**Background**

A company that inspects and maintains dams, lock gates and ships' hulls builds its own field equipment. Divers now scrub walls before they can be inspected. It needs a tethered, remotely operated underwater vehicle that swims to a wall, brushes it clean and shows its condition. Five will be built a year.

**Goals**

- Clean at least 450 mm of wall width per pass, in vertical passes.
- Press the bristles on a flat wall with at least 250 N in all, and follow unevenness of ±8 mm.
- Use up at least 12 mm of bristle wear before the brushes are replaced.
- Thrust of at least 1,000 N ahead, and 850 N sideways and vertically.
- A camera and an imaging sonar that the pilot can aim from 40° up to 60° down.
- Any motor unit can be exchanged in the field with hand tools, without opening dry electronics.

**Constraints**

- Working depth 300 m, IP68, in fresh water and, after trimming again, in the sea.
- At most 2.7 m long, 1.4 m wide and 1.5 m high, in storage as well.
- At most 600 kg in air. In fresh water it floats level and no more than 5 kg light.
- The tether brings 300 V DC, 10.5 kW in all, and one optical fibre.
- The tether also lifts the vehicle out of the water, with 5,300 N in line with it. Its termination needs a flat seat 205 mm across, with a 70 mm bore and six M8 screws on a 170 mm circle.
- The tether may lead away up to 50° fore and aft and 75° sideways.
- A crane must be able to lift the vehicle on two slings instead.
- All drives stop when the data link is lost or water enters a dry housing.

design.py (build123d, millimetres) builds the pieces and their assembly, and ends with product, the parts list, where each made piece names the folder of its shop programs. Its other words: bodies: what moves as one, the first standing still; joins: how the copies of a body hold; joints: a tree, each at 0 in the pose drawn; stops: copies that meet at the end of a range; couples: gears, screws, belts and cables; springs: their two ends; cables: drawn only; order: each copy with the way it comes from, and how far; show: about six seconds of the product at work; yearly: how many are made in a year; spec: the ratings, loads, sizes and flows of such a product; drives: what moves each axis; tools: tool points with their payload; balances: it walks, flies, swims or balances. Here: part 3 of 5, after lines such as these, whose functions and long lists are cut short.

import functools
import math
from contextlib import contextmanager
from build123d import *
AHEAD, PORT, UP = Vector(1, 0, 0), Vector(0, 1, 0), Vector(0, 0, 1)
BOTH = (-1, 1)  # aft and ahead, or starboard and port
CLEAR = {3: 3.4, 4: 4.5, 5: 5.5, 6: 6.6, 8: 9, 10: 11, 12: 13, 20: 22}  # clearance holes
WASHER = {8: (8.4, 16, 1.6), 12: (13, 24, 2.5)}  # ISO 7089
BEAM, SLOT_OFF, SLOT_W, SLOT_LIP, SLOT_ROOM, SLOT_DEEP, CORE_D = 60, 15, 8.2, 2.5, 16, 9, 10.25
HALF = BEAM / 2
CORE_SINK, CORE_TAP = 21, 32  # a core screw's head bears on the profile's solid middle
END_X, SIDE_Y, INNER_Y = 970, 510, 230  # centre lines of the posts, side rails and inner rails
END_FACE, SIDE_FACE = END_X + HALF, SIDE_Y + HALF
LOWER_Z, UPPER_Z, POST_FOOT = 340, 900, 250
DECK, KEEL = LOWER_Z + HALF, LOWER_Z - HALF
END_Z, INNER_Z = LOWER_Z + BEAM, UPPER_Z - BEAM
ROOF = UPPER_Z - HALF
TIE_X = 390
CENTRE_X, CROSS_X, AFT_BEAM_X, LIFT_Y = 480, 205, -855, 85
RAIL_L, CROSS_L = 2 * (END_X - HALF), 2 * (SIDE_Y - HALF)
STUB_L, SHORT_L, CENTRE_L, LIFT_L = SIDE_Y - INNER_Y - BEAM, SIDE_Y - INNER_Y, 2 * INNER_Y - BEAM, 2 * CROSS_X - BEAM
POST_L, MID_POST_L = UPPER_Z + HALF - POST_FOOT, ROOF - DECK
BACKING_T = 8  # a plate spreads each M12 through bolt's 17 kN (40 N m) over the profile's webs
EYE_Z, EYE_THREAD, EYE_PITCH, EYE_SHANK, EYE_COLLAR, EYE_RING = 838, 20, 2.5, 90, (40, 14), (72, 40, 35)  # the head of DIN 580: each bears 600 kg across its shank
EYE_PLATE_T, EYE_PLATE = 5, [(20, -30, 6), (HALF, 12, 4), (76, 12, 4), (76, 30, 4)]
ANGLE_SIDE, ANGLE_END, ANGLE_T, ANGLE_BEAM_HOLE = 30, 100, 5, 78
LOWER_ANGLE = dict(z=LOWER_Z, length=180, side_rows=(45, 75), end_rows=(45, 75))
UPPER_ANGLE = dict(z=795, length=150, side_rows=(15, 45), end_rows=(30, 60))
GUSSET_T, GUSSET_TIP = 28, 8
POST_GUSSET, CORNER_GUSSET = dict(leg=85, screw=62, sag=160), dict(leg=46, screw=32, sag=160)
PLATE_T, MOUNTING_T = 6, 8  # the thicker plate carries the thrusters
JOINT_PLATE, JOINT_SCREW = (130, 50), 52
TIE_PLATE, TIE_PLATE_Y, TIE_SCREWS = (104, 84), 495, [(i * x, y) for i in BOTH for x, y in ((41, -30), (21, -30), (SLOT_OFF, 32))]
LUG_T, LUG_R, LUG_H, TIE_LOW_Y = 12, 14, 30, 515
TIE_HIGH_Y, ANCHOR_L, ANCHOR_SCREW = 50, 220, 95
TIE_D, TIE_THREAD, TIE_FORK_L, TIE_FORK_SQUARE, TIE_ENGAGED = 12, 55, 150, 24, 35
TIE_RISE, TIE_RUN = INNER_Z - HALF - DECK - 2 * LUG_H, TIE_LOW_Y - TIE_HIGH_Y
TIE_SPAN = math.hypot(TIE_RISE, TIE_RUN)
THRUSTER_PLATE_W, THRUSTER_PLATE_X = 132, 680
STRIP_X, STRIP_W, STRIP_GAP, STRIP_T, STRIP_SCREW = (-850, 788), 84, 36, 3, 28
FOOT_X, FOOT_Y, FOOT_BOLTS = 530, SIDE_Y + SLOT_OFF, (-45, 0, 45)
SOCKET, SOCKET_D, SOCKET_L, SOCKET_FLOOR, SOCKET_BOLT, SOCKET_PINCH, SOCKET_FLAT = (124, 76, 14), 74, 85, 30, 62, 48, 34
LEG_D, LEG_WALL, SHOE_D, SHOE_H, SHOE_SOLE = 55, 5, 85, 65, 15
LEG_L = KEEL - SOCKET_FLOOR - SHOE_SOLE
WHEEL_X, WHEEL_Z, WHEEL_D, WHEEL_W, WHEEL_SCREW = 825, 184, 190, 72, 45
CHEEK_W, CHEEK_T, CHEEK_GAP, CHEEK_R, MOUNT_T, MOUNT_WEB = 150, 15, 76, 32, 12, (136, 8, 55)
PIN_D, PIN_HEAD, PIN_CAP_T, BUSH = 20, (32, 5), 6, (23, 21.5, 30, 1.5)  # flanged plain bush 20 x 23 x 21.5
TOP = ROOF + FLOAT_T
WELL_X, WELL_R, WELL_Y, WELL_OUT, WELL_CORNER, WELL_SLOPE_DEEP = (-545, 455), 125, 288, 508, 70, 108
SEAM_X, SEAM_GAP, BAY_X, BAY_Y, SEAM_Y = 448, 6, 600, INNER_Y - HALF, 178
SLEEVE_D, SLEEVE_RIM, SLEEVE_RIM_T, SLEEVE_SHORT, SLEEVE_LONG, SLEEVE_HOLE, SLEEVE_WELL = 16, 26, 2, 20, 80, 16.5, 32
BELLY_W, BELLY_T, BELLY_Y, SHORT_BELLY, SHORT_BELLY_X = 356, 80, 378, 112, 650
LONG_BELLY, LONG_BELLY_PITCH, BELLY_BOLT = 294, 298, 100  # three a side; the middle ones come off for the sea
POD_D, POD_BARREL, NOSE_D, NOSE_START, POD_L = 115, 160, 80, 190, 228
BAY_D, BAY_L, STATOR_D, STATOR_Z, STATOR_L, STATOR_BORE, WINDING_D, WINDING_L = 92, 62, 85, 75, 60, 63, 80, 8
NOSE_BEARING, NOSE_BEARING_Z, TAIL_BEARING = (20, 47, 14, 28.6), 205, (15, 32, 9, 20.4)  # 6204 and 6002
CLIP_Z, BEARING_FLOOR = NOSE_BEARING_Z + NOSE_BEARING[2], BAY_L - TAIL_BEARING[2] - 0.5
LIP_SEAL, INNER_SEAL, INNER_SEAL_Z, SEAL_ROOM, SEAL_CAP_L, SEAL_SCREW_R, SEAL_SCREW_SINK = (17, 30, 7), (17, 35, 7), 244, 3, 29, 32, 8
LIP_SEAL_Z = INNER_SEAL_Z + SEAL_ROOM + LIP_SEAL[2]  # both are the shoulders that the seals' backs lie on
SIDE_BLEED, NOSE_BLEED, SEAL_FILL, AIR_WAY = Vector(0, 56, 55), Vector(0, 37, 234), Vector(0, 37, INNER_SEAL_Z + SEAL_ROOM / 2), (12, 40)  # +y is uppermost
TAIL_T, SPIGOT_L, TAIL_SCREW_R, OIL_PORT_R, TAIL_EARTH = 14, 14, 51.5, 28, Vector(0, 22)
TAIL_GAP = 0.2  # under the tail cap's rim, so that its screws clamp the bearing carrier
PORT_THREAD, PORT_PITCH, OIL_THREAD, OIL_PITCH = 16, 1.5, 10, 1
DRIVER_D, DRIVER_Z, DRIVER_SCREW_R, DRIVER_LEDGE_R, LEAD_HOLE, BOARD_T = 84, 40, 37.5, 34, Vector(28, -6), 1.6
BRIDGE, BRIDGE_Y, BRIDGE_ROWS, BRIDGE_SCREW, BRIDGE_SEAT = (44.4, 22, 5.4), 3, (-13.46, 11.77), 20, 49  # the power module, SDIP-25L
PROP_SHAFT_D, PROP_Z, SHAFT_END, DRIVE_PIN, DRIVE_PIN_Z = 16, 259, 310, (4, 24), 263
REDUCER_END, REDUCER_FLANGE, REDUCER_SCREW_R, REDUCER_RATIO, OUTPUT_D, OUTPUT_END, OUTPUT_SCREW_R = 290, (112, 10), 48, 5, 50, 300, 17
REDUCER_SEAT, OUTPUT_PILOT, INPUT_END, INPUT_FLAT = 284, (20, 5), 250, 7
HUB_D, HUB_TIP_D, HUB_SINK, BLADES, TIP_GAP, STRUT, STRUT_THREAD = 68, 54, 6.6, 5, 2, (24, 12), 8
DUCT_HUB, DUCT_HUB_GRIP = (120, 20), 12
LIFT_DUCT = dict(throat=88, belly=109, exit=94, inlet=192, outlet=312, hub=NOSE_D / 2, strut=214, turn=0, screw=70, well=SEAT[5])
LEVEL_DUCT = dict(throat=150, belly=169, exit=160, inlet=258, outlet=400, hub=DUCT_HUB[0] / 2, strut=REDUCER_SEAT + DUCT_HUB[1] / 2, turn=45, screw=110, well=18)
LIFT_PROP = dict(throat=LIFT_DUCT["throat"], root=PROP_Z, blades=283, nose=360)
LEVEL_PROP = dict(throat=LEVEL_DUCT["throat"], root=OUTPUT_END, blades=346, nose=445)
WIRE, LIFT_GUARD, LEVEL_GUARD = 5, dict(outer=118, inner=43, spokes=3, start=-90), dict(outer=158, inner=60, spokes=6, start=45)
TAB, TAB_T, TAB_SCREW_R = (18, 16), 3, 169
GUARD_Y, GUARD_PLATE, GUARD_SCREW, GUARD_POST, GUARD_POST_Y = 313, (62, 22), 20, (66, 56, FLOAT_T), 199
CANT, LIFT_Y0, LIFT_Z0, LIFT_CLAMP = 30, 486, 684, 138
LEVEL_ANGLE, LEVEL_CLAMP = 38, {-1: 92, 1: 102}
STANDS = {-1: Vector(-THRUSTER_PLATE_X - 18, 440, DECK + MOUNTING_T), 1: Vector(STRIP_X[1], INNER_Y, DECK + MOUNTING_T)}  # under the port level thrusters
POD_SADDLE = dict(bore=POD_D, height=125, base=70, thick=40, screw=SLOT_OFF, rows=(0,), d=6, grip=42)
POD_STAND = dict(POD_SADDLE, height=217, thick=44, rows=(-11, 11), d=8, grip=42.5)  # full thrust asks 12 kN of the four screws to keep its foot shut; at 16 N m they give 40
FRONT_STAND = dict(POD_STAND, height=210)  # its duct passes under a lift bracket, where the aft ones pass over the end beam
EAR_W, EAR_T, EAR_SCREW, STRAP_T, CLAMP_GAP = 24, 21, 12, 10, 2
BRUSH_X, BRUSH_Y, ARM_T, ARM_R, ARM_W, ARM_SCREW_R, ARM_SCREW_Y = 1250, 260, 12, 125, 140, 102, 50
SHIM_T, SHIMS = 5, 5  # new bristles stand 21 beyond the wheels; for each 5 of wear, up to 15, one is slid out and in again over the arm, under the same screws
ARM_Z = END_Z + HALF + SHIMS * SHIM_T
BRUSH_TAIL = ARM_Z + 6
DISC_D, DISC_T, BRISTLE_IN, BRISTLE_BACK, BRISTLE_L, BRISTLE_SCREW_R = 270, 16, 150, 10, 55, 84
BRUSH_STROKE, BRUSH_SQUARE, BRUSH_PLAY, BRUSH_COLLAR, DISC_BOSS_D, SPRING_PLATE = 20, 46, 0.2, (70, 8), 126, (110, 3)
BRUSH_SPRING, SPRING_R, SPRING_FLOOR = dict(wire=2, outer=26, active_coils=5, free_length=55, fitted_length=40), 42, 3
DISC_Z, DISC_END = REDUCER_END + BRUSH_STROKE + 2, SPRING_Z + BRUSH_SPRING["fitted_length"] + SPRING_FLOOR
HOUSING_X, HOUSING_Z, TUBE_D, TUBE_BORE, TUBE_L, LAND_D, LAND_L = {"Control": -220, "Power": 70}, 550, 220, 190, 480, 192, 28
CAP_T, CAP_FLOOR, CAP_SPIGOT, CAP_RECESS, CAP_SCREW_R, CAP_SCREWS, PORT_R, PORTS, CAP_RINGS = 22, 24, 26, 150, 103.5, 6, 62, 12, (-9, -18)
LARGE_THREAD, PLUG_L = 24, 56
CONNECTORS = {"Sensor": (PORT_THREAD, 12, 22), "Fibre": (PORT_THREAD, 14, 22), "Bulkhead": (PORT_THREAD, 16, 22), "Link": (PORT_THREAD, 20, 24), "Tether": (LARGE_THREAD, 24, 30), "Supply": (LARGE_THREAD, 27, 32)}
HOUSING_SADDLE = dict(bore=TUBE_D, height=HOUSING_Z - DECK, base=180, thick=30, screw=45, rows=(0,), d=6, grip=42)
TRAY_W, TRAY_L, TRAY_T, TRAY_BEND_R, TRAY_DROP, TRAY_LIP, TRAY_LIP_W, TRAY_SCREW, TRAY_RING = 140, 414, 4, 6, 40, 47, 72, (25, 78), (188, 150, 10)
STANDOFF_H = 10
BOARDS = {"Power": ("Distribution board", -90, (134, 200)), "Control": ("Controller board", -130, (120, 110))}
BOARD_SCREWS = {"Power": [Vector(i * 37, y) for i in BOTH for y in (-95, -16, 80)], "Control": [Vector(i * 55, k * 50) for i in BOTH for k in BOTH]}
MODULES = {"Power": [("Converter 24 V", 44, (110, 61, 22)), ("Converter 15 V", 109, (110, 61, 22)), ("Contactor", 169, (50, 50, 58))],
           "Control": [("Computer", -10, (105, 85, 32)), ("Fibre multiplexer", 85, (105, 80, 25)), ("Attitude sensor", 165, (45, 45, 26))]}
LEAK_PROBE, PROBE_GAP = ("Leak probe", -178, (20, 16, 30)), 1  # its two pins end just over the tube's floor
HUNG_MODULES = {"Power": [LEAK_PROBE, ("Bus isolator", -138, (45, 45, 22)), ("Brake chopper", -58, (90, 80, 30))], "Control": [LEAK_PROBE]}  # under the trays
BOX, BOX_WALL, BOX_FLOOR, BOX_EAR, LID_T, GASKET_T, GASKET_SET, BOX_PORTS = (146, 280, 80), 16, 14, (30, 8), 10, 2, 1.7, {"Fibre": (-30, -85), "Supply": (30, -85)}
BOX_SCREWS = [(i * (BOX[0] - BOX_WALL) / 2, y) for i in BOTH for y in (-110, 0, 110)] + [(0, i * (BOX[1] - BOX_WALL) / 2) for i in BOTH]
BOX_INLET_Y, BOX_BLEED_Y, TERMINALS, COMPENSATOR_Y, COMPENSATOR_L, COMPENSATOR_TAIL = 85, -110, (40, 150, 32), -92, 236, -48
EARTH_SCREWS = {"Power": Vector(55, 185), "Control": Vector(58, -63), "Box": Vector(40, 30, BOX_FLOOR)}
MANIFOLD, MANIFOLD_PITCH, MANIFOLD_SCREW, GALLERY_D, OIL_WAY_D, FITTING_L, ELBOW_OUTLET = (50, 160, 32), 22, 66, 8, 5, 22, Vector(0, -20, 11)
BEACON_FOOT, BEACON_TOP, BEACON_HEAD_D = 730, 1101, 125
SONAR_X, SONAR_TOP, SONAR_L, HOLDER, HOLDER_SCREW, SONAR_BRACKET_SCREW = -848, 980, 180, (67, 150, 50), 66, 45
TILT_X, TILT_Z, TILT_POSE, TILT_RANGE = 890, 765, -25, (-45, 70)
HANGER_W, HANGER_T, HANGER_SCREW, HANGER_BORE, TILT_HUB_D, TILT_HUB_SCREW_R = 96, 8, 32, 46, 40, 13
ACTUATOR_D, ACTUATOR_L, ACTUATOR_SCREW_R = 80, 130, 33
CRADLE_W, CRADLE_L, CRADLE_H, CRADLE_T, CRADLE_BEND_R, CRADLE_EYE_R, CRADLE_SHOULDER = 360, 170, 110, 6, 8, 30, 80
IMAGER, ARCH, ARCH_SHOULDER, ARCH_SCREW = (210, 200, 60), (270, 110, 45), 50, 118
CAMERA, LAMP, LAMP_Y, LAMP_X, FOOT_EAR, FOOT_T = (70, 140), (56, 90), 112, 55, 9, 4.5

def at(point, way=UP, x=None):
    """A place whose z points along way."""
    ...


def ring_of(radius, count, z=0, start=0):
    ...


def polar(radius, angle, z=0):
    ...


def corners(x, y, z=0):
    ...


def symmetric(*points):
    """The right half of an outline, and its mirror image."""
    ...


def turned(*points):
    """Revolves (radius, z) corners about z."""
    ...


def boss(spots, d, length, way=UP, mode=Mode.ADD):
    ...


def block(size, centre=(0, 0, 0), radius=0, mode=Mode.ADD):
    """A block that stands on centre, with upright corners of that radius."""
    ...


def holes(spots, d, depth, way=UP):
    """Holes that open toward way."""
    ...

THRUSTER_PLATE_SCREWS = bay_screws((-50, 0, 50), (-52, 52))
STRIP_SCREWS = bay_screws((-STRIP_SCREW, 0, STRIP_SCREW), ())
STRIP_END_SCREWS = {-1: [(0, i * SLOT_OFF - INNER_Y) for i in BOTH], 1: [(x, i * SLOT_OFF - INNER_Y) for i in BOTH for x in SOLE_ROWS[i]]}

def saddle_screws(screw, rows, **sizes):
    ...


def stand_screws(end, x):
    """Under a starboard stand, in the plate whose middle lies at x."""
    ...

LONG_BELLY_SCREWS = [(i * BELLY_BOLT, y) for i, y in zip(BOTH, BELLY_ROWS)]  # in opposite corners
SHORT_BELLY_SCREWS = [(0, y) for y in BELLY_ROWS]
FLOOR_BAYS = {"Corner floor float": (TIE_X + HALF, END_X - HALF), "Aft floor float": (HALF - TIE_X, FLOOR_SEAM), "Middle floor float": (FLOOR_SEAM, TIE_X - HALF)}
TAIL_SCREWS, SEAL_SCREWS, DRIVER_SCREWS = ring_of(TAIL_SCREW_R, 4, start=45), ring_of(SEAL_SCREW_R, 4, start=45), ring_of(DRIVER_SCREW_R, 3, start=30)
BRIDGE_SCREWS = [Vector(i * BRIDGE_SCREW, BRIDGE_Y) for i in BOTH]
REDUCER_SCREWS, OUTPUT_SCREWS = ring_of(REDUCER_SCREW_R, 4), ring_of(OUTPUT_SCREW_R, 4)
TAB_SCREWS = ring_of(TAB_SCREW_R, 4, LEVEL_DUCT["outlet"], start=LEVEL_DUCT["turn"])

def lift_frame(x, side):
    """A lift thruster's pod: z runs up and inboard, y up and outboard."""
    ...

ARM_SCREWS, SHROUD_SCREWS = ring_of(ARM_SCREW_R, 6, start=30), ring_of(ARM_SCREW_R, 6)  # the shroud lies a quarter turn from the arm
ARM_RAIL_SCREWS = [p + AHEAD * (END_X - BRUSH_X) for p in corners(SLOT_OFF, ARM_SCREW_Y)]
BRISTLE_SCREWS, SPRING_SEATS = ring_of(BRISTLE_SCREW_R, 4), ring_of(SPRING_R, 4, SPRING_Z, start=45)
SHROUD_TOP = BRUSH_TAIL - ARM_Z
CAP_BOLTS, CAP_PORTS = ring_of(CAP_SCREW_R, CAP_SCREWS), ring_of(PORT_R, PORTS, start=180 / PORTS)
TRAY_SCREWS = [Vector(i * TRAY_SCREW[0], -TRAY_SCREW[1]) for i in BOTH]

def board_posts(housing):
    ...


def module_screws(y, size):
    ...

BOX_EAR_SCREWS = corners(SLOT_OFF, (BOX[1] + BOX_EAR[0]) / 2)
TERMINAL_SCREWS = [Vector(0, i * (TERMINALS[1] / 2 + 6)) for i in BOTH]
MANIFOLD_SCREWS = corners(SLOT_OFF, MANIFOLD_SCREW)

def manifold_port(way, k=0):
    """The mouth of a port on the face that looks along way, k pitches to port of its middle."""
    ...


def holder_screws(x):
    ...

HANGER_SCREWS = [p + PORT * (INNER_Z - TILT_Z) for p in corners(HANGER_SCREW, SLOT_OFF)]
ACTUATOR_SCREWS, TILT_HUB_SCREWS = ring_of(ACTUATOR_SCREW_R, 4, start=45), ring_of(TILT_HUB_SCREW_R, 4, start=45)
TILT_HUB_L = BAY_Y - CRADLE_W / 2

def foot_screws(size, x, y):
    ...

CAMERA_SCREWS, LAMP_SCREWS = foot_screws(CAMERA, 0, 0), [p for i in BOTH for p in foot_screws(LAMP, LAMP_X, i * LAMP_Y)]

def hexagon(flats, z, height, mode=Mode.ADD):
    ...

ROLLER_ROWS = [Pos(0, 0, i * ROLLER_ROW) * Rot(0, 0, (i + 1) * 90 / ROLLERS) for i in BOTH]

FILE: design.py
def make_straight_plug(kind, cable):
    r = CONNECTORS[kind][1] / 2
    with BuildPart() as part:
        turned((r, 7), (r + 4, 7), (r + 4, 28), (r + 2, 30), (cable / 2 + 2, PLUG_L), (0, PLUG_L), (0, 20), (r, 20))
    return part.part


def make_elbow_plug():
    """Its cable leaves toward -y."""
    with BuildPart() as part:
        boss([(0, 0, 7)], 24, 14)
        block((24, 46, 15), (0, -11, 21), 6)
        holes([(0, 0, 7)], PORT_THREAD, 13, -UP)
    return part.part


def make_tether_cap():
    r = CONNECTORS["Tether"][1] / 2
    with BuildPart() as part:
        turned((r, 7), (r + 5, 7), (r + 5, 26), (r + 3, 28), (0, 28), (0, 20), (r, 20))
    return part.part


def make_depth_sensor():
    with BuildPart() as part:
        boss([(0, 0, 0)], LARGE_THREAD, 16, -UP)
        hexagon(30, 0, 10)
        holes([(0, 0, 10)], 5, 6)
    return part.part


def make_straight_fitting():
    with BuildPart() as part:
        boss([(0, 0, -8)], OIL_THREAD, 8)
        hexagon(14, 0, 6)
        boss([(0, 0, 0)], 12, FITTING_L)
        holes([(0, 0, FITTING_L)], 4, FITTING_L + 8)
    return part.part


def make_elbow_fitting():
    """It swivels on its stem, and its tube leaves toward -y."""
    with BuildPart() as part:
        boss([(0, 0, -8)], OIL_THREAD, 8)
        hexagon(14, 0, 4)
        block((13, 13, ELBOW_OUTLET.Z + 3), (0, 0, 4), 2)
        boss([ELBOW_OUTLET], 12, -ELBOW_OUTLET.Y, PORT)
        holes([(0, 0, -8)], 5, ELBOW_OUTLET.Z + 11, -UP)
        holes([ELBOW_OUTLET], 4, -ELBOW_OUTLET.Y, -PORT)
    return part.part


def make_standoff():
    with BuildPart() as part:
        hexagon(5.5, 0, STANDOFF_H)
        boss([(0, 0, 0)], 3, 6, -UP)
        holes([(0, 0, STANDOFF_H)], 3, 7)
    return part.part


def module(size):
    """A cased unit with a fixing ear at each end of x."""
    with BuildPart() as part:
        block((size[0] + 24, min(size[1], 30), 3), radius=3)
        block(size, radius=3)
        holes([p + UP * 3 for p in module_screws(0, size)], CLEAR[4], 3)
    return part.part


def make_module(name):
    return module(next(size for units in (*MODULES.values(), *HUNG_MODULES.values()) for unit, y, size in units if unit == name))


def make_leak_probe():
    with BuildPart() as part:
        add(make_module("Leak probe"))
        boss([(0, i * 4, 0) for i in BOTH], 2, TUBE_BORE / 2 - TRAY_DROP - TRAY_T - PROBE_GAP)
    return part.part


def make_power_module():
    """Its cooling face lies on z = 0."""
    length, width, t = BRIDGE
    with BuildPart() as part:
        block(BRIDGE)
        holes([(i * BRIDGE_SCREW, 0, t) for i in BOTH], CLEAR[3], t)
        for y in BRIDGE_ROWS:
            block((length - 2, abs(y) - 4, 0.5), (0, (y + math.copysign(4, y)) / 2, t / 2))
            block((length - 2, 0.5, BRIDGE_SEAT - DRIVER_Z - t / 2), (0, y, t / 2))
    return part.part


def make_terminal_strip():
    width, length, height = TERMINALS
    with BuildPart() as part:
        block((20, length + 24, 3), radius=3)
        block(TERMINALS)
        holes([p + UP * 3 for p in TERMINAL_SCREWS], CLEAR[4], 3)
        holes([(i * 10, k * 30, height) for i in BOTH for k in range(-2, 3)], 9, 8)
    return part.part


def make_compensator():
    end = COMPENSATOR_L
    with BuildPart() as part:
        turned((0, COMPENSATOR_TAIL), (9, COMPENSATOR_TAIL), (9, -30), (POD_D / 2, -30, 6), (POD_D / 2, end - 43), (72, end - 43), (72, end - 20, 4), (62, end - 20), (62, end - 28), (12, end - 28), (12, end - 16), (4, end - 16), (4, end), (0, end))
    return part.part


def make_beacon():
    r, head, shoulder = POD_D / 2, BEACON_HEAD_D / 2, TOP + 30 - BEACON_FOOT
    with BuildPart() as part:
        turned((0, -20), (9, -20), (9, 0), (r, 0, 5), (r, shoulder - 72), (head - 2, shoulder - 72), (head - 2, shoulder - 6), (head, shoulder - 6), (head, shoulder, 10), (26, BEACON_TOP - BEACON_FOOT, 26), (0, BEACON_TOP - BEACON_FOOT))
    return part.part


def make_echo_sounder():
    """It looks up through the aft notch, for the distance to the surface or a tunnel's roof."""
    with BuildPart() as part:
        turned((0, -SONAR_L - 20), (9, -SONAR_L - 20), (9, -SONAR_L), (POD_D / 2, -SONAR_L, 6), (POD_D / 2, -1, 3), (0, -1))
    return part.part


def make_imaging_sonar():
    length, width, height = IMAGER
    with BuildPart() as part:
        extrude(Plane.YZ * symmetric((width / 2, 0, 3), (width / 2, height, 9)), length / 2, both=True)
        block((6, width - 40, height - 20), (length / 2, 0, 10), mode=Mode.SUBTRACT)
        boss([(-length / 2, 0, height / 2)], 20, 20, -AHEAD)
    return part.part


def hanging_unit(size):
    """A round unit that looks along x, under a foot on z = 0."""
    d, length = size
    with BuildPart() as part:
        block((24, d + 4 * FOOT_EAR - 4, FOOT_T), (0, 0, -FOOT_T), 4)
        block((24, 24, 12), (0, 0, -12))
        boss([(-length / 2, 0, -d / 2 - 8)], d, length, AHEAD)
        boss([(-length / 2, 0, -d / 2 - 8)], 16, 18, -AHEAD)
        holes([(length / 2, 0, -d / 2 - 8)], d - 16, 4, AHEAD)
        holes(foot_screws(size, 0, 0), CLEAR[5], FOOT_T)
    return part.part


def make_camera():
    return hanging_unit(CAMERA)


def make_lamp():
    return hanging_unit(LAMP)


def make_actuator_case():
    with BuildPart() as part:
        turned((0, -ACTUATOR_L - 18), (9, -ACTUATOR_L - 18), (9, -ACTUATOR_L), (ACTUATOR_D / 2, -ACTUATOR_L, 5), (ACTUATOR_D / 2, 0), (HANGER_BORE / 2 - 0.05, 0), (HANGER_BORE / 2 - 0.05, 4),
               (TILT_HUB_D / 2 + 0.1, 4), (TILT_HUB_D / 2 + 0.1, -30), (0, -30))
        holes(ACTUATOR_SCREWS, 5, 14)
    return part.part


def make_actuator_output():
    with BuildPart() as part:
        boss([(0, 0, -29.8)], TILT_HUB_D, TILT_HUB_L + 29.8)
        holes([p + UP * TILT_HUB_L for p in TILT_HUB_SCREWS], 5, 14)
    return part.part


# ---------------------------------------------------------------- where each copy goes, in the order of assembly

places, bodies, profiles, screw_sizes = {}, {"frame": []}, [], set()
order, joins, joints, stops, drives, couples, springs, unplugged, sockets = [], [], [], [], [], [], [], [], {}
benches = [order]  # the last one is the sub-assembly in hand
SCREW_LENGTHS = (10, 12, 14, 16, 20, 25, 30, 35, 40, 45, 50, 55, 60, 70, 80, 90)
# The motor gives 0.75 N m an ampere, and its driver trips at 11 A. It holds its rated torque to 1500 rpm, and 1 kW above that.
MOTOR_TORQUE, MOTOR_PEAK, REDUCER_EFFICIENCY = 6.4, 8, 0.9
# At these speeds a lift propeller takes 5 N m and gives about 280 N, a level one 12 N m for 400 N, and a brush that is pressed with 200 N takes 11 N m.
LIFT_RPM, LEVEL_RPM, BRUSH_RPM = 1650, 650, 300
# A wall is cleaned nose-up, in upright lanes, where the floats' righting moment helps to press the brushes on. Lying on its side the vehicle can press each with only 120 N.


def plain(vector):
    return [round(v, 4) + 0 for v in Vector(vector)]


def toward(frame, way):
    """A direction of that frame, in the product."""
    return (frame * Pos(way)).position - frame.position


def copy_of(piece, spot, body=None):
    places.setdefault(piece, []).append(spot)
    name = f"{piece}-{len(places[piece])}"
    if body:
        bodies.setdefault(body, []).append(name)
    return name


def step(names, way, travel):
    """way is a direction, or a list of straight moves from the place outward."""
    how = {"path": [plain(move) for move in way]} if isinstance(way, list) else {"from": plain(way), "travel": travel}
    benches[-1].append({"put": names, **how})
    return names


def put(piece, spot, way=None, travel=100, body=None):
    return step([copy_of(piece, spot, body)], toward(spot, UP) if way is None else way, travel)[0]


def put_all(piece, frame, points, way=UP, travel=100, body=None):
    """Like copies side by side, each with its z along way."""
    return step([copy_of(piece, frame * at(p, way), body) for p in points], toward(frame, way), travel)


@contextmanager
def aside(name, way, travel=300):
    """What is put within is built on the bench first, and then goes in as one."""
    benches.append([])
    yield
    steps = benches.pop()
    benches[-1].append({"group": name, "steps": steps})
    step(["@" + name], way, travel)


def join(first, second, how):
    joins.append([first, second, how])


def screws(d, length, frame, points, way=UP, body=None, sunk=0):
    """Every screw without a lock nut is set with medium thread locker; the earth screws have a toothed ring terminal instead."""
    screw_sizes.add((d, length))
    return put_all(f"Cap screw M{d}x{length}", frame, points, way, length + sunk + 5, body)


def lift(points, way, by):
    return [Vector(p) + way * by for p in points]


def washered_screws(d, length, frame, points, way=UP, body=None):
    put_all(f"Washer M{d}", frame, points, way, 20, body)
    screws(d, length, frame, lift(points, way, WASHER[d][2]), way, body)


def nuts(d, frame, points, way):
    put_all(f"Lock nut M{d}", frame, points, way, 30)


def profile(piece, length, spot, way, travel=100):
    """A frame member, with the slot nuts that are set in it beforehand."""
    with aside(f"{piece} {len(places.get(piece, [])) + 1}", way, travel):
        put(piece, spot)
        profiles.append((spot, length, step([], toward(spot, AHEAD), length + 20), benches[-1]))


def slot_screws(frame, points, way, grip, sunk=0):
    """M6 screws through grip of bracket, into nuts in the slots under points."""
    screws(6, max(n for n in SCREW_LENGTHS if n <= grip + SLOT_DEEP - 0.5), frame, lift(points, way, grip), way, sunk=sunk)
    for point in points:
        seat = (frame * Pos(Vector(point) - way * SLOT_LIP)).position
        for spot, length, slid_in, steps in profiles:
            inside = (spot.inverse() * Pos(seat)).position
            if abs(inside.X) < length / 2 and max(abs(inside.Y), abs(inside.Z)) < HALF:
                slid_in.append(copy_of("Slot nut", at(seat, toward(frame, way), toward(spot, AHEAD))))


def core_screws(points, way):
    """M12 screws through one member, whose middle is at points, into the end of the next."""
    screws(12, 65, Pos(), lift(points, way, HALF - CORE_SINK), way)


def backing(points, way):
    """A plate and a washer on a profile's face at each point; gives the washers' tops."""
    put_all("Backing plate", Pos(), points, way, 40)
    put_all("Washer M12", Pos(), lift(points, way, BACKING_T), way, 30)
    return lift(points, way, BACKING_T + WASHER[12][2])


def stack_bolts(points):
    """Through two members that cross, one on the other, at points."""
    screws(12, 130, Pos(), lift(points, UP, BEAM - CORE_SINK))
    nuts(12, Pos(), backing(lift(points, UP, -BEAM), -UP), -UP)


def flank(side, x, y, z):
    """A place on that side, with its -y outboard."""
    return Pos(x, side * y, z) * Rot(0, 0, 90 + 90 * side)


def fit_angle(piece, end, side, z, length, side_rows, end_rows):
    frame = at((end * END_FACE, side * SIDE_FACE, z), UP * -end * side, AHEAD * end)
    up = -end * side
    put(piece, frame, AHEAD * end)
    slot_screws(frame, [(SLOT_OFF - HALF, 0, i * h) for i in BOTH for h in side_rows], -PORT, ANGLE_T)
    slot_screws(frame, [(0, ANGLE_BEAM_HOLE, up * h) for h in end_rows], AHEAD, ANGLE_T)
    if end < 0:  # at the front the bumper's screw takes this hole
        slot_screws(frame, [(0, HALF - SLOT_OFF, up * end_rows[1] * (1 if z == LOWER_Z else -1))], AHEAD, ANGLE_T)

def fit_gusset(piece, sizes, corner, along, rising):
    frame = at(corner, along.cross(rising), along)
    put(piece, frame, PORT * math.copysign(1, corner[1]) if rising.Z else UP)
    slot_screws(frame, [(sizes["screw"], 0, 0)], PORT, GUSSET_TIP, 40)
    slot_screws(frame, [(0, sizes["screw"], 0)], AHEAD, GUSSET_TIP, 40)


def fit_lower_frame():
    profile("Lower inner rail", 2 * END_FACE, flank(-1, 0, INNER_Y, LOWER_Z), UP)
    for end in BOTH:
        profile("Centre beam", CENTRE_L, at((end * CENTRE_X, 0, LOWER_Z), UP, PORT), UP)
    profile("Lower inner rail", 2 * END_FACE, flank(1, 0, INNER_Y, LOWER_Z), UP)
    for side in BOTH:
        out = PORT * side
        core_screws([(end * CENTRE_X, side * INNER_Y, LOWER_Z) for end in BOTH], out)
        for end in BOTH:
            profile("Stub beam", STUB_L, at((end * TIE_X, side * (SIDE_Y + INNER_Y) / 2, LOWER_Z), UP, PORT), UP)
        screws(12, 100, Pos(), backing([(end * TIE_X, side * (INNER_Y - HALF), LOWER_Z) for end in BOTH], -out), -out)
        profile("Lower side rail", RAIL_L, flank(side, 0, SIDE_Y, LOWER_Z) * Rot(0, 180, 0), out)
        profile("Mid post", MID_POST_L, at((0, side * SIDE_Y, DECK + MID_POST_L / 2), out, UP), UP)
        core_screws([(0, side * SIDE_Y, LOWER_Z)], -UP)  # hangs the lower frame on the post that bears the lifting eye
        for end in BOTH:
            plate = at((end * TIE_X, side * SIDE_FACE, LOWER_Z), out, AHEAD)
            put("Joint plate", plate)
            washered_screws(12, 90, plate, [(0, 0, PLATE_T)])
            slot_screws(plate, corners(JOINT_SCREW, SLOT_OFF), UP, PLATE_T)
            for i in BOTH:
                fit_gusset("Corner gusset", CORNER_GUSSET, (end * TIE_X + i * HALF, side * (SIDE_Y - HALF), LOWER_Z + SLOT_OFF), AHEAD * i, -out)
            profile("Corner post", POST_L, at((end * END_X, side * SIDE_Y, POST_FOOT + POST_L / 2), AHEAD * end, UP), AHEAD * end)
            core_screws([(end * END_X, side * SIDE_Y, LOWER_Z)], AHEAD * end)
    for end in BOTH:
        profile("End beam", CROSS_L, at((end * END_X, 0, END_Z), UP, PORT), AHEAD * end)
        stack_bolts([(end * END_X, side * INNER_Y, DECK) for side in BOTH])
        for side in BOTH:
            fit_angle("Lower angle", end, side, **LOWER_ANGLE)
            fit_gusset("Corner gusset", CORNER_GUSSET, (end * (END_X - HALF), side * (SIDE_Y + SLOT_OFF), DECK), AHEAD * -end, UP)


def fit_pin(piece, frame, length, body=None):
    """frame lies in the middle of the pin, with z toward its head."""
    put(piece, frame * Pos(0, 0, length / 2), travel=length + 10, body=body)
    put_all("Pin cap", frame, [(0, 0, -length / 2)], -UP, 20, body)
    screws(8, 20, frame, [(0, 0, -length / 2 - PIN_CAP_T)], -UP, body)


def fit_bushes(frame, width, holder, body=None):
    bushes = [put("Flanged bush", frame * at(UP * i * width / 2, UP * i), travel=30, body=body) for i in BOTH]
    for bush in bushes:
        join(bush, holder, "press")
    return bushes


def hinge(name, on, moves, frame, **more):
    joints.append({"name": name, "type": "hinge", "on": on, "moves": moves, "at": plain(frame.position), "axis": plain(toward(frame, UP)), **more})


def corner_name(end, side):
    return f"{'aft' if end < 0 else 'front'} {'starboard' if side < 0 else 'port'}"


def fit_leg(end, side):
    frame = flank(side, end * FOOT_X, FOOT_Y, KEEL)
    with aside(f"{corner_name(end, side)} leg", -UP, 50):
        put("Leg socket", frame)
        leg = put("Leg", frame * Pos(0, 0, -SOCKET_FLOOR - LEG_L), -UP)
        screws(12, 85, frame, [(0, SOCKET_FLAT, -SOCKET_BOLT)], PORT)
        nuts(12, frame, [(0, -SOCKET_FLAT, -SOCKET_BOLT)], -PORT)
        screws(8, 16, frame, [(-LEG_D / 2 - 16, 0, -SOCKET_PINCH)], -AHEAD)
        join(put("Shoe", frame * Pos(0, 0, -KEEL), -UP), leg, "press")
    washered_screws(8, 75, frame, [(x, 0, BEAM) for x in FOOT_BOLTS])


def fit_wheel(end, side):
    name, frame = f"{corner_name(end, side)} wheel", flank(side, end * WHEEL_X, SIDE_Y, KEEL)
    axle = frame * at((0, 0, WHEEL_Z - KEEL), -PORT, AHEAD)
    with aside(name + " fork", PORT * side, 200):
        put("Wheel mount", frame)
        for i, sink in ((-1, 0), (1, 7)):
            put("Wheel cheek", axle * Pos(0, 0, -i * (CHEEK_GAP + CHEEK_T) / 2 - CHEEK_T / 2), -UP)
            screws(6, 20 if sink else 25, frame, [(k * WHEEL_SCREW, i * (CHEEK_GAP + CHEEK_T) / 2, -sink) for k in BOTH])
        with aside(name, -UP, 200):
            hub, *rows = step([copy_of("Wheel hub", axle, name), *[copy_of("Wheel rollers", axle * row, name) for row in ROLLER_ROWS]], UP, 100)
            fit_bushes(axle, WHEEL_W, hub, name)
        fit_pin("Wheel axle", axle, CHEEK_GAP + 2 * CHEEK_T)
    slot_screws(frame, [(i * WHEEL_SCREW, -HALF, HALF + k * SLOT_OFF) for i in BOTH for k in BOTH], -PORT, MOUNT_WEB[1])
    hinge(name, "frame", name, axle)


def bolt_float(frame, points, sleeve=SLEEVE_SHORT, under=0):
    """under: the thickness of a bracket between float and profile."""
    put_all("Short sleeve" if sleeve == SLEEVE_SHORT else "Long sleeve", frame, points, UP, 160)
    slot_screws(frame, lift(points, UP, -under), UP, under + sleeve + SLEEVE_RIM_T)


def fit_lugged(piece, frame, lugs):
    with aside(f"{piece} {len(places.get(piece, [])) + 1}", toward(frame, UP), 100):
        plate = put(piece, frame)
        for y in lugs:
            join(put("Tie lug", frame * at((0, y, LUG_H), AHEAD, -PORT), toward(frame, UP), 40), plate, "weld")


def fit_floor(side):
    bellies = []
    for piece, x, bolts in (*[("Long belly float", k * LONG_BELLY_PITCH, LONG_BELLY_SCREWS) for k in (-1, 0, 1)], *[("Short belly float", end * SHORT_BELLY_X, SHORT_BELLY_SCREWS) for end in BOTH]):
        frame = at((x, side * BELLY_Y, KEEL), -UP, AHEAD * -side)
        bellies.append(put(piece, frame))
        bolt_float(frame, bolts)
    for piece, end, belly in (("Aft floor float", 1, 0), ("Middle floor float", 1, 2), ("Corner floor float", -1, 3), ("Corner floor float", 1, 4)):  # no glue on the middle belly float
        join(put(piece, Pos(end * sum(FLOOR_BAYS[piece]) / 2, side * (SIDE_Y + INNER_Y) / 2, KEEL)), bellies[belly], "glue")
    for end, strap_x in zip(BOTH, STRIP_X):
        frame = flank(side, end * TIE_X, TIE_PLATE_Y, DECK)
        fit_lugged("Tie plate", frame, [TIE_PLATE_Y - TIE_LOW_Y])
        slot_screws(frame, TIE_SCREWS, UP, PLATE_T)
        turned_over = lambda x, t: Pos(x, 0, DECK) * (Pos() if side < 0 else Pos(0, 0, t) * Rot(180, 0, 0))
        put("Thruster plate", turned_over(end * THRUSTER_PLATE_X, MOUNTING_T), UP)
        slot_screws(flank(side, end * THRUSTER_PLATE_X, 0, DECK), THRUSTER_PLATE_SCREWS, UP, MOUNTING_T)
        t = MOUNTING_T if end > 0 else STRIP_T
        put("Stand strap" if end > 0 else "Floor strap", turned_over(strap_x, t), UP)
        slot_screws(Pos(strap_x, 0, DECK), [(x, -side * y) for x, y in STRIP_SCREWS + STRIP_END_SCREWS[end]], UP, t)
    washered_screws(8, 10, Pos(THRUSTER_PLATE_X, 0, DECK), [(p.X, -side * p.Y, p.Z) for p in stand_screws(-1, -THRUSTER_PLATE_X)[::2]])  # in the front plate's spare threads


def fit_saddle(piece, frame, sizes, into_slots=True):
    saddle_copy = put(piece, frame, toward(frame, PORT))
    feet, sunk = [(p.X, -sizes["height"], p.Y) for p in saddle_screws(**sizes)], sizes["height"] - sizes["grip"]
    if into_slots:
        slot_screws(frame, feet, PORT, sizes["grip"], sunk)
    else:
        screws(sizes["d"], 50, frame, lift(feet, PORT, sizes["grip"]), PORT, sunk=sunk)
    return saddle_copy


def fit_strap(piece, frame, sizes, held, saddle_copy, way=None):
    for half in (put(piece, frame, toward(frame, PORT) if way is None else way, 130), saddle_copy):
        join(half, held, "clamp")
    screws(8, 40, frame, [(i * (sizes["bore"] / 2 + EAR_SCREW), CLAMP_GAP / 2 + EAR_T - 1, 0) for i in BOTH], PORT)


def fit_board(piece, frame, points, length=6):
    board_copy = put(piece, frame, travel=50)
    screws(3, length, frame, lift(points, UP, BOARD_T))
    return board_copy


def fit_socket(frame, name, kind, drive_plug="Straight plug"):
    """A bulkhead socket; its plug goes on when the cables are laid."""
    put(kind + " socket", frame, travel=30)
    sockets[name] = (drive_plug if kind == "Bulkhead" else kind + " plug", frame)
    unplugged.append(name)


def fit_plug(name):
    put(*sockets[name], travel=16)
    unplugged.remove(name)


DRIVE_NAMES = {side: [f"{corner_name(-1, side)} level", f"{corner_name(-1, side)} lift", f"{corner_name(1, side)} lift", f"{corner_name(1, side)} level", f"{corner_name(1, side)} brush"] for side in BOTH}
CAP_SOCKETS = {"Control": [None, None, "compensator", "imaging sonar", "beacon", "echo sounder", "camera", "tilt", "fibre", "port lamp", "starboard lamp", "link"],
               "Power": [None, "front port brush", "front port level", "front port lift", "aft port level", "aft port lift", "link",
                         "aft starboard lift", "aft starboard level", "front starboard brush", "front starboard level", "front starboard lift"]}


def cap_frame(housing, side):
    return at((HOUSING_X[housing], side * TUBE_L / 2, HOUSING_Z), PORT * side, AHEAD * -side)


def tray_frame(housing):
    return Pos(HOUSING_X[housing], CAP_SPIGOT + (TRAY_L - TUBE_L) / 2, HOUSING_Z - TRAY_DROP)


def fit_tray(housing):
    frame = tray_frame(housing)
    lip = lambda end: [(p.X, end * (TRAY_L / 2 - TRAY_T), p.Y + TRAY_DROP) for p in TRAY_SCREWS]
    put(housing + " tray", frame, PORT)
    screws(5, 12, frame, lip(-1), PORT)
    put("Tray ring", frame * at((0, TRAY_L / 2, TRAY_DROP), PORT, -AHEAD))
    screws(5, 14, frame, lip(1), -PORT)
    screws(4, 6, frame, [EARTH_SCREWS[housing]])
    piece, y, size = BOARDS[housing]
    put_all("Standoff", frame, board_posts(housing), UP, 20)
    fit_board(piece, frame * Pos(0, y, STANDOFF_H), BOARD_SCREWS[housing])
    for deck, units in ((frame, MODULES), (frame * at((0, 0, -TRAY_T), -UP, -AHEAD), HUNG_MODULES)):
        for piece, y, size in units[housing]:
            put(piece, deck * Pos(0, y, 0))
            screws(4, 8, deck, lift(module_screws(y, size), UP, 3))


def fit_ports(housing, face):
    if housing == "Power":
        fit_socket(face, (housing, "supply"), "Supply")
    else:
        put("Depth sensor", face, travel=30)
    for port, name in zip(CAP_PORTS, CAP_SOCKETS[housing]):
        if name:
            fit_socket(face * Pos(port), (housing, name), name.title() if name in ("link", "fibre") else "Bulkhead" if housing == "Power" else "Sensor")
        else:
            put("Port plug", face * Pos(port), travel=30)


def fit_housing(housing):
    seats = [at((HOUSING_X[housing], side * (INNER_Y - SLOT_OFF), HOUSING_Z), -PORT, AHEAD) for side in BOTH]
    saddles = [fit_saddle("Housing saddle", seat, HOUSING_SADDLE) for seat in seats]
    with aside(housing + " housing", UP, 400):
        tube = put("Housing tube", at((HOUSING_X[housing], 0, HOUSING_Z), -PORT, AHEAD))
        for side in BOTH:
            frame = cap_frame(housing, side)
            with aside(f"{housing} cap {side + 2}", PORT * side, TUBE_L if side < 0 else 60):
                cap, face = put("End cap" if side < 0 else "Blind cap", frame), frame * Pos(0, 0, CAP_T)
                for z in reversed(CAP_RINGS):  # only stretched onto their grooves' roots
                    join(put("Cap O-ring", frame * Pos(0, 0, z), PORT * -side, 40), cap, "press")
                if side < 0:
                    fit_ports(housing, face)
                    fit_tray(housing)
                else:
                    put("Port plug", face, travel=30)
            screws(6, 35, frame, lift(CAP_BOLTS, UP, CAP_T))
    for seat, saddle_copy in zip(seats, saddles):
        fit_strap("Housing strap", seat, HOUSING_SADDLE, tube, saddle_copy)


BOX_FRAME, MANIFOLD_FRAME = Pos(-CENTRE_X, 0, DECK), Pos(CENTRE_X, 0, DECK)
LID_TOP = BOX[2] + GASKET_SET + LID_T
COMPENSATOR_FRAME = at((END_X, COMPENSATOR_Y, END_Z + HALF + POD_SADDLE["height"]), -PORT, AHEAD)


def fit_oil_system():
    frame = BOX_FRAME
    put("Junction box", frame)
    slot_screws(frame, BOX_EAR_SCREWS, UP, BOX_EAR[1])
    put("Terminal strip", frame * Pos(0, 0, BOX_FLOOR))
    screws(4, 8, frame, lift(TERMINAL_SCREWS, UP, BOX_FLOOR + 3))
    screws(4, 6, frame, [EARTH_SCREWS["Box"]])
    put("Box gasket", frame * Pos(0, 0, BOX[2] + (GASKET_SET - GASKET_T) / 2))
    put("Box lid", frame * Pos(0, 0, LID_TOP - LID_T))
    screws(6, 25, frame, lift(BOX_SCREWS, UP, LID_TOP))
    for kind, port in BOX_PORTS.items():
        fit_socket(frame * Pos(*port, LID_TOP), ("Box", kind.lower()), kind)
    put("Tether socket", frame * Pos(0, 0, LID_TOP), travel=30)
    put("Tether cap", frame * Pos(0, 0, LID_TOP), travel=30)
    put("Straight fitting", frame * Pos(0, BOX_INLET_Y, LID_TOP), travel=30)
    put("Oil plug", frame * Pos(0, BOX_BLEED_Y, LID_TOP), travel=30)
    with aside("manifold", UP, 100):
        put("Oil manifold", MANIFOLD_FRAME)
        for i in BOTH:
            for way, ports in ((AHEAD * i, range(-2, 3)), (PORT * i, [0])):
                put_all("Straight fitting", MANIFOLD_FRAME, [manifold_port(way, k) for k in ports], way, 30)
    slot_screws(MANIFOLD_FRAME, MANIFOLD_SCREWS, UP, MANIFOLD[2])
    saddle_copy = fit_saddle("Pod saddle", COMPENSATOR_FRAME, POD_SADDLE)
    fit_strap("Pod strap", COMPENSATOR_FRAME, POD_SADDLE, put("Compensator", COMPENSATOR_FRAME, UP), saddle_copy)


pods, oil_inlets = {}, {}


def driver_frame(frame):
    return frame * at((0, 0, DRIVER_Z), -UP, -AHEAD)


def fit_pod(name, frame, shaft_piece, rotor_body, cap_turn=0):
    """The motor, from its housing to its tail cap."""
    nose, tail = toward(frame, UP), toward(frame, -UP)
    housing = put("Pod housing", frame)
    put_all("Oil plug", frame, [SIDE_BLEED], PORT, 20)
    stator = put("Stator", frame, tail, 160)
    seat = frame * Pos(0, 0, NOSE_BEARING_Z)
    nose_inner, nose_outer = step([copy_of("Nose bearing inner", seat, rotor_body), copy_of("Nose bearing outer", seat)], nose, 40)
    with aside(name + " rotor", tail, SHAFT_END + 10):
        shaft = put(shaft_piece, frame, body=rotor_body)
        rotor = put("Rotor", frame, tail, 100, rotor_body)
        seat = frame * Pos(0, 0, BAY_L - TAIL_BEARING[2])
        tail_inner, tail_outer = step([copy_of("Tail bearing inner", seat, rotor_body), copy_of("Tail bearing outer", seat)], tail, 20)
    join(put("Circlip", frame * Pos(0, 0, CLIP_Z), nose, 100, rotor_body), shaft, "snap")
    with aside(name + " driver", tail, 70):
        join(put("Bearing carrier", frame), tail_outer, "glue")
        power = put("Power module", driver_frame(frame) * Pos(0, BRIDGE_Y, DRIVER_Z - BRIDGE_SEAT), travel=50)  # on thermal paste
        screws(3, 12, frame, lift(BRIDGE_SCREWS, UP, BRIDGE_SEAT - BRIDGE[2]), -UP)
        join(power, fit_board("Driver board", driver_frame(frame), DRIVER_SCREWS, 8), "solder")
    seat = frame * Pos(0, 0, -TAIL_GAP) * Rot(0, 0, cap_turn)
    pods[name] = frame, seat
    inboard, outboard = sorted([seat * at(p, -UP, -AHEAD) for p in ring_of(OIL_PORT_R, 2, -TAIL_T)], key=lambda port: port.position.length)
    with aside(name + " tail", tail, 40):
        cap = put("Tail cap", seat)
        join(put("Tail O-ring", seat * Pos(0, 0, SPIGOT_L / 2), nose, 20), cap, "press")  # only stretched onto its groove's root
        screws(4, 6, seat, [TAIL_EARTH])
        put("Oil plug", outboard, travel=20)
        put("Elbow fitting", inboard, travel=20)
        fit_socket(seat * at((0, 0, -TAIL_T), -UP, -AHEAD), name, "Bulkhead", "Elbow plug")
    oil_inlets[name] = inboard
    screws(5, 20, seat, lift(TAIL_SCREWS, UP, 5 - TAIL_T), -UP)
    joins.extend([[stator, housing, "glue"], [rotor, shaft, "glue"], [nose_inner, shaft, "press"], [tail_inner, shaft, "press"]])
    return housing, shaft, [stator, rotor]


def fit_guard(name, kind, frame, sizes, mounts, way):
    """Two rings and their spokes, TIG-welded in a jig with the plate or tabs that hold them."""
    with aside(name + " guard", way, 80):
        outer = put(f"{kind} outer ring", frame)
        spokes = step([copy_of(f"{kind} spoke", frame * at(p, p)) for p in ring_of((sizes["outer"] + sizes["inner"]) / 2, sizes["spokes"], start=sizes["start"])], toward(frame, UP), 30)
        inner = put(f"{kind} inner ring", frame, travel=30)
        joins.extend([spoke_copy, hoop, "weld"] for spoke_copy in spokes for hoop in (outer, inner))
        for piece, spot in mounts:
            join(put(piece, spot, toward(frame, -UP), 30), outer, "weld")


def drive(name, frame, motor, rpm, gain=1):
    hinge(name, "frame", name, frame)
    drives.append({"joint": name, "by": motor, "rated": round(MOTOR_TORQUE * gain, 1), "peak": round(MOTOR_PEAK * gain, 1), "speed": 6 * rpm})


def fit_geared_pod(name, frame, rpm, cap_turn=0):
    nose = toward(frame, UP)
    housing, shaft, motor = fit_pod(name, frame, "Input shaft", name + " motor", cap_turn)
    with aside(name + " reducer", nose, 40):
        case, sun, output = step([copy_of("Reducer case", frame), copy_of("Reducer input", frame, name + " motor"), copy_of("Reducer output", frame, name)], -nose, 100)
        put("Seal O-ring", frame * Pos(0, 0, CLIP_Z + 4), -nose, 20)
    screws(5, 65, frame, lift(SEAL_SCREWS, UP, REDUCER_END - 6))
    drive(name, frame, motor, rpm, REDUCER_RATIO * REDUCER_EFFICIENCY)
    hinge(name + " motor", "frame", name + " motor", frame)
    couples.append({"follows": name + " motor", "drive": name, "ratio": REDUCER_RATIO, "between": [sun, output], "unit": True})
    return housing


def fit_duct(name, kind, frame, hand, sizes, prop, bolt):
    put(f"{kind} duct", frame, travel=160)
    for radial in ring_of(1, 4, start=sizes["turn"]):
        screws(5, sizes["screw"], frame, [radial * (sizes["hub"] - STRUT_THREAD + sizes["screw"]) + UP * sizes["strut"]], radial)
    put(f"{'Right' if hand > 0 else 'Left'} {kind.lower()} propeller", frame, travel=120, body=name)
    washered_screws(8, bolt, frame, [(0, 0, prop["nose"] - HUB_SINK)], UP, name)  # the pin or the dogs carry the torque


def fit_level_thruster(end, side):
    name, nose, foot = corner_name(end, side) + " level", polar(1, 180 - end * side * LEVEL_ANGLE), STANDS[end]
    piece, sizes = ("Front stand", FRONT_STAND) if end > 0 else ("Pod stand", POD_STAND)
    seat = at((foot.X, side * foot.Y, foot.Z + sizes["height"]), nose, UP.cross(nose))
    frame = seat * Pos(0, 0, -LEVEL_CLAMP[end])
    stand = fit_saddle(piece, seat, sizes, into_slots=False)
    with aside(name + " thruster", UP, 600):
        housing = fit_geared_pod(name, frame, LEVEL_RPM, 90 + 90 * end)  # aft the cable leaves downward, at the front upward
        put("Duct hub", frame, travel=40)
        screws(6, 20, frame, lift(REDUCER_SCREWS, UP, REDUCER_SEAT + DUCT_HUB_GRIP))
        screws(6, 12, frame, lift(OUTPUT_SCREWS, UP, OUTPUT_END), UP, name)
        fit_duct(name, "Level", frame, end * side, LEVEL_DUCT, LEVEL_PROP, 150)
        guard = frame * Pos(0, 0, LEVEL_DUCT["outlet"] + WIRE / 2) * Rot(0, 0, 45 + 45 * side)
        fit_guard(name, "Level", guard, LEVEL_GUARD, [("Guard tab", frame * at(p, UP, (p.X, p.Y, 0))) for p in TAB_SCREWS], nose)
        put_all("Tapping screw", frame, lift(TAB_SCREWS, UP, TAB_T), UP, 25)
        fit_plug(name)
    fit_strap("Pod strap", seat, sizes, housing, stand)


lift_saddles = {}


def fit_inner_rail(side):
    """The upper inner rail goes in with the lift thrusters' saddles on it, and on the port side with the beacon."""
    with aside(f"inner rail {side + 2}", UP, 400):
        profile("Upper inner rail", RAIL_L, at((0, side * INNER_Y, INNER_Z), UP * -side, AHEAD), UP)
        for end, x in zip(BOTH, WELL_X):
            under_rail = Pos(x, side * INNER_Y, INNER_Z - HALF) * Rot(0, 0, 90 - 90 * side)
            put("Lift bracket", under_rail, -UP)
            slot_screws(under_rail, corners(GUARD_SCREW, SLOT_OFF), -UP, MOUNTING_T)
            lift_saddles[end, side] = fit_saddle("Pod saddle", lift_frame(x, side) * Pos(0, 0, LIFT_CLAMP), POD_SADDLE, into_slots=False)
        if side > 0:
            saddle_copy = fit_saddle("Pod saddle", BEACON_FRAME, POD_SADDLE)
            fit_strap("Pod strap", BEACON_FRAME, POD_SADDLE, put("Beacon", Pos(0, BEACON_FRAME.position.Y, BEACON_FOOT), PORT), saddle_copy)


def fit_lift_thruster(end, side):
    name, frame = corner_name(end, side) + " lift", lift_frame(WELL_X[end > 0], side)
    seat, nose = frame * Pos(0, 0, LIFT_CLAMP), toward(frame, UP)
    with aside(name + " thruster", [UP * 15, nose * 450]):
        housing, shaft, motor = fit_pod(name, frame, "Propeller shaft", name)
        with aside(name + " seals", nose, 100):
            cap = put("Seal cap", frame)
            put("Seal O-ring", frame * Pos(0, 0, CLIP_Z + 4), -nose, 20)
            for piece, z in (("Lip seal", LIP_SEAL_Z), ("Inner lip seal", INNER_SEAL_Z)):
                join(put(piece, frame * at((0, 0, z), -UP), -nose, 40), cap, "press")
        screws(5, 30, frame, lift(SEAL_SCREWS, UP, POD_L + SEAL_CAP_L - SEAL_SCREW_SINK))
        put_all("Bleed screw", frame, [NOSE_BLEED, SEAL_FILL], PORT, 20)
        join(put("Drive pin", frame * at((-DRIVE_PIN[1] / 2, 0, DRIVE_PIN_Z), AHEAD), travel=30, body=name), shaft, "press")
        fit_duct(name, "Lift", frame, end * side, LIFT_DUCT, LIFT_PROP, 60)
    drive(name, frame, motor, LIFT_RPM)
    fit_strap("Pod strap", seat, POD_SADDLE, housing, lift_saddles[end, side], [toward(seat, PORT) * 10, PORT * side * 200])


def fit_brush_head(name, frame):
    head = name + " head"
    with aside(head, -UP, 60):
        hub = put("Brush hub", frame, body=name)
        disc = put("Brush disc", frame, UP, body=head)
        for coil, seat in zip(step([copy_of("Brush spring", frame * Pos(p), name) for p in SPRING_SEATS], UP, 50), SPRING_SEATS):
            ends = [plain((frame * Pos(seat + UP * z)).position) for z in (0, BRUSH_SPRING["fitted_length"])]
            springs.append({"copy": coil, "from": [name, ends[0]], "to": [head, ends[1]]})
        plate = put("Spring plate", frame * Pos(0, 0, OUTPUT_END), UP, body=name)
    screws(6, 60, frame, lift(OUTPUT_SCREWS, UP, DISC_END), UP, name, BRUSH_COLLAR[1])
    put("Bristle ring", frame, body=head)
    screws(6, 25, frame, lift(BRISTLE_SCREWS, UP, DISC_Z + DISC_T + BRISTLE_BACK), UP, head)
    joints.append({"name": head, "type": "slide", "on": name, "moves": head, "at": plain((frame * Pos(0, 0, DISC_END)).position), "axis": plain(UP), "range": [0, BRUSH_STROKE]})
    stops.extend({"joint": head, "at": travel, "between": [disc, stop]} for travel, stop in ((0, hub), (BRUSH_STROKE, plate)))


def fit_brush(side):
    name = corner_name(1, side) + " brush"
    frame, arm = at((BRUSH_X, side * BRUSH_Y, BRUSH_TAIL), -UP, PORT), Pos(BRUSH_X, side * BRUSH_Y, ARM_Z)
    for k in range(SHIMS):
        put("Arm shim", Pos(END_X, side * BRUSH_Y, END_Z + HALF + k * SHIM_T))
    with aside(name + " unit", UP, 450):
        shroud = put("Brush shroud", frame)
        for insert in put_all("Threaded insert", frame, lift(SHROUD_SCREWS, UP, SHROUD_TOP), -UP, 20):
            join(insert, shroud, "press")  # knurled, and set with heat
        with aside(name + " drive", UP, 320):
            fit_geared_pod(name, frame, BRUSH_RPM)
        screws(6, 16, frame, lift(REDUCER_SCREWS, UP, REDUCER_END))
        put("Brush arm", arm)
        screws(6, 20, arm, lift(ARM_SCREWS, UP, ARM_T))
        fit_brush_head(name, frame)
    slot_screws(arm, lift(ARM_RAIL_SCREWS, UP, -SHIMS * SHIM_T), UP, SHIMS * SHIM_T + ARM_T)


def tie_pins(end, y, z):
    frame = Pos(end * TIE_X, 0, z)
    for side in BOTH:
        screws(12, 40, frame, [(-TIE_FORK_SQUARE / 2, side * y, 0)], -AHEAD)
        nuts(12, frame, [(TIE_FORK_SQUARE / 2, side * y, 0)], AHEAD)


def fit_tie_rod(end, side):
    """Its length is set by half turns of the upper fork, before that is pinned."""
    along = Vector(0, -side * TIE_RUN, TIE_RISE).normalized()
    frame = at((end * TIE_X, side * TIE_LOW_Y, DECK + LUG_H), along, AHEAD.cross(along))
    with aside(corner_name(end, side) + " tie", UP, 100):
        put("Tie rod", frame * Pos(0, 0, TIE_SPAN / 2))
        put("Jam nut", frame * Pos(0, 0, TIE_FORK_L), -along, 60)
        put("Tie fork", frame, -along, 60)
        put("Tie fork", frame * Pos(0, 0, TIE_SPAN) * Rot(0, 180, 0), along, 60)

def fit_upper_frame():
    for end in BOTH:
        for side in BOTH:
            fit_tie_rod(end, side)
        tie_pins(end, TIE_LOW_Y, DECK + LUG_H)
    for side in BOTH:
        out = PORT * side
        profile("Upper side rail", RAIL_L, at((0, side * SIDE_Y, UPPER_Z), UP * -side, AHEAD), UP)
        for end in BOTH:
            core_screws([(end * END_X, side * SIDE_Y, UPPER_Z)], AHEAD * end)
            for z, rising in ((DECK, UP), (ROOF, -UP)):
                fit_gusset("Post gusset", POST_GUSSET, (end * HALF, side * (SIDE_Y + SLOT_OFF), z), AHEAD * end, rising)
        for piece, way in (("Eye bolt", out), ("Eye nut", -out)):
            face = Vector(0, side * SIDE_Y, EYE_Z) + way * HALF
            put("Eye plate", at(face, way, UP.cross(way)), travel=40)
            put(piece, at(face + way * EYE_PLATE_T, way, UP))
        profile("Short beam", SHORT_L, at((END_X, side * (SIDE_Y - HALF - SHORT_L / 2), INNER_Z), AHEAD, out), AHEAD)
    profile("End beam", CROSS_L, at((-END_X, 0, INNER_Z), -AHEAD, PORT), -AHEAD)
    for side in BOTH:
        fit_inner_rail(side)
        for end in BOTH:
            fit_angle("Upper angle", end, side, **UPPER_ANGLE)
            core_screws([(end * END_X, side * INNER_Y, INNER_Z)], AHEAD * end)
    for end in BOTH:
        anchor = at((end * TIE_X, 0, INNER_Z - HALF), -UP, AHEAD)
        with aside(f"tie beam {end + 2}", UP, 200):
            profile("Centre beam", CENTRE_L, at((end * TIE_X, 0, INNER_Z), UP, PORT), UP)
            fit_lugged("Tie anchor", anchor, [-TIE_HIGH_Y, TIE_HIGH_Y])
            slot_screws(anchor, corners(SLOT_OFF, ANCHOR_SCREW) + [(i * SLOT_OFF, 0, 0) for i in BOTH], UP, PLATE_T)
        tie_pins(end, TIE_HIGH_Y, INNER_Z - HALF - LUG_H)
        profile("Cross beam", CROSS_L, at((end * CROSS_X, 0, UPPER_Z), UP, PORT * end), UP)
        stack_bolts([(end * CROSS_X, side * INNER_Y, ROOF) for side in BOTH])
    for side in BOTH:
        out = PORT * side
        profile("Short beam", SHORT_L, at((AFT_BEAM_X, side * (SIDE_Y - HALF - SHORT_L / 2), UPPER_Z), UP, out), UP)
        stack_bolts([(AFT_BEAM_X, side * INNER_Y, ROOF)])
        core_screws([(end * TIE_X, side * INNER_Y, INNER_Z) for end in BOTH], out)
        core_screws([(x, side * SIDE_Y, UPPER_Z) for x in (AFT_BEAM_X, -CROSS_X, CROSS_X)], out)


BEACON_FRAME = Pos(0, INNER_Y + HALF + POD_SADDLE["height"], INNER_Z - SLOT_OFF)
HEAD_FRAME = Pos(TILT_X, 0, TILT_Z) * Rot(0, TILT_POSE, 0)


def fit_sonar():
    bracket, holder = Pos(-END_X, 0, ROOF), Pos(SONAR_X, 0, SONAR_TOP - HOLDER[2])
    with aside("echo sounder", UP):
        put("Sonar bracket", bracket)
        aft_half = put("Sonar holder", holder * Rot(0, 0, 180), AHEAD)
        screws(6, 25, holder, holder_screws(-HOLDER[0] - PLATE_T), -AHEAD)
        sonar = put("Echo sounder", Pos(SONAR_X, 0, SONAR_TOP), AHEAD)
        for half in (aft_half, put("Sonar clamp", holder, AHEAD)):
            join(half, sonar, "clamp")
        screws(6, 90, holder, holder_screws(HOLDER[0]), AHEAD)
    slot_screws(bracket, corners(SLOT_OFF, SONAR_BRACKET_SCREW), UP, PLATE_T)


def hanger_frame(side):
    return at((TILT_X, side * BAY_Y, TILT_Z), PORT * -side, AHEAD * side)


def fit_head():
    for side in BOTH:
        frame = hanger_frame(side)
        hub = frame * Rot(0, 0, -side * TILT_POSE)
        with aside(f"tilt hanger {side + 2}", [-UP * 10, PORT * -side * 200, UP * 400]):
            hanger = put("Tilt hanger", frame)
            if side < 0:
                actuator = step([copy_of("Tilt actuator case", frame), copy_of("Tilt actuator output", hub, "head")], PORT * side, 60)
                screws(5, 20, frame, lift(ACTUATOR_SCREWS, UP, HANGER_T))
            else:
                join(put("Tilt bush", frame, PORT * -side), hanger, "press")
                put("Tilt stub", hub, PORT * side, body="head")
        slot_screws(frame, HANGER_SCREWS, UP, HANGER_T)
    deck = HEAD_FRAME * Pos(0, 0, CRADLE_H)
    under, down = deck * Pos(0, 0, -CRADLE_T), toward(deck, -UP)
    with aside("head", AHEAD, 350):
        cradle = put("Tilt cradle", HEAD_FRAME, body="head")
        imager = put("Imaging sonar", deck, body="head")
        for half in (cradle, put("Imager arch", deck * at((0, 0, 0), AHEAD, PORT), -down, body="head")):
            join(half, imager, "clamp")
        screws(8, 25, under, [(0, i * ARCH_SCREW, 0) for i in BOTH], -UP, "head")
        put("Camera", under, down, body="head")
        for side in BOTH:
            put("Lamp", under * Pos(LAMP_X, side * LAMP_Y, 0), down, body="head")
        screws(5, 10, under, lift(CAMERA_SCREWS + LAMP_SCREWS, UP, -FOOT_T), -UP, "head")
    for side in BOTH:
        screws(5, 14, HEAD_FRAME, [(p.X, side * (CRADLE_W / 2 - CRADLE_T), p.Y) for p in TILT_HUB_SCREWS], PORT * -side, "head")
    hinge("head tilt", "frame", "head", HEAD_FRAME * at((0, 0, 0), PORT), range=[a - TILT_POSE for a in TILT_RANGE])
    drives.append({"joint": "head tilt", "by": actuator, "rated": 12, "peak": 25, "speed": 30})
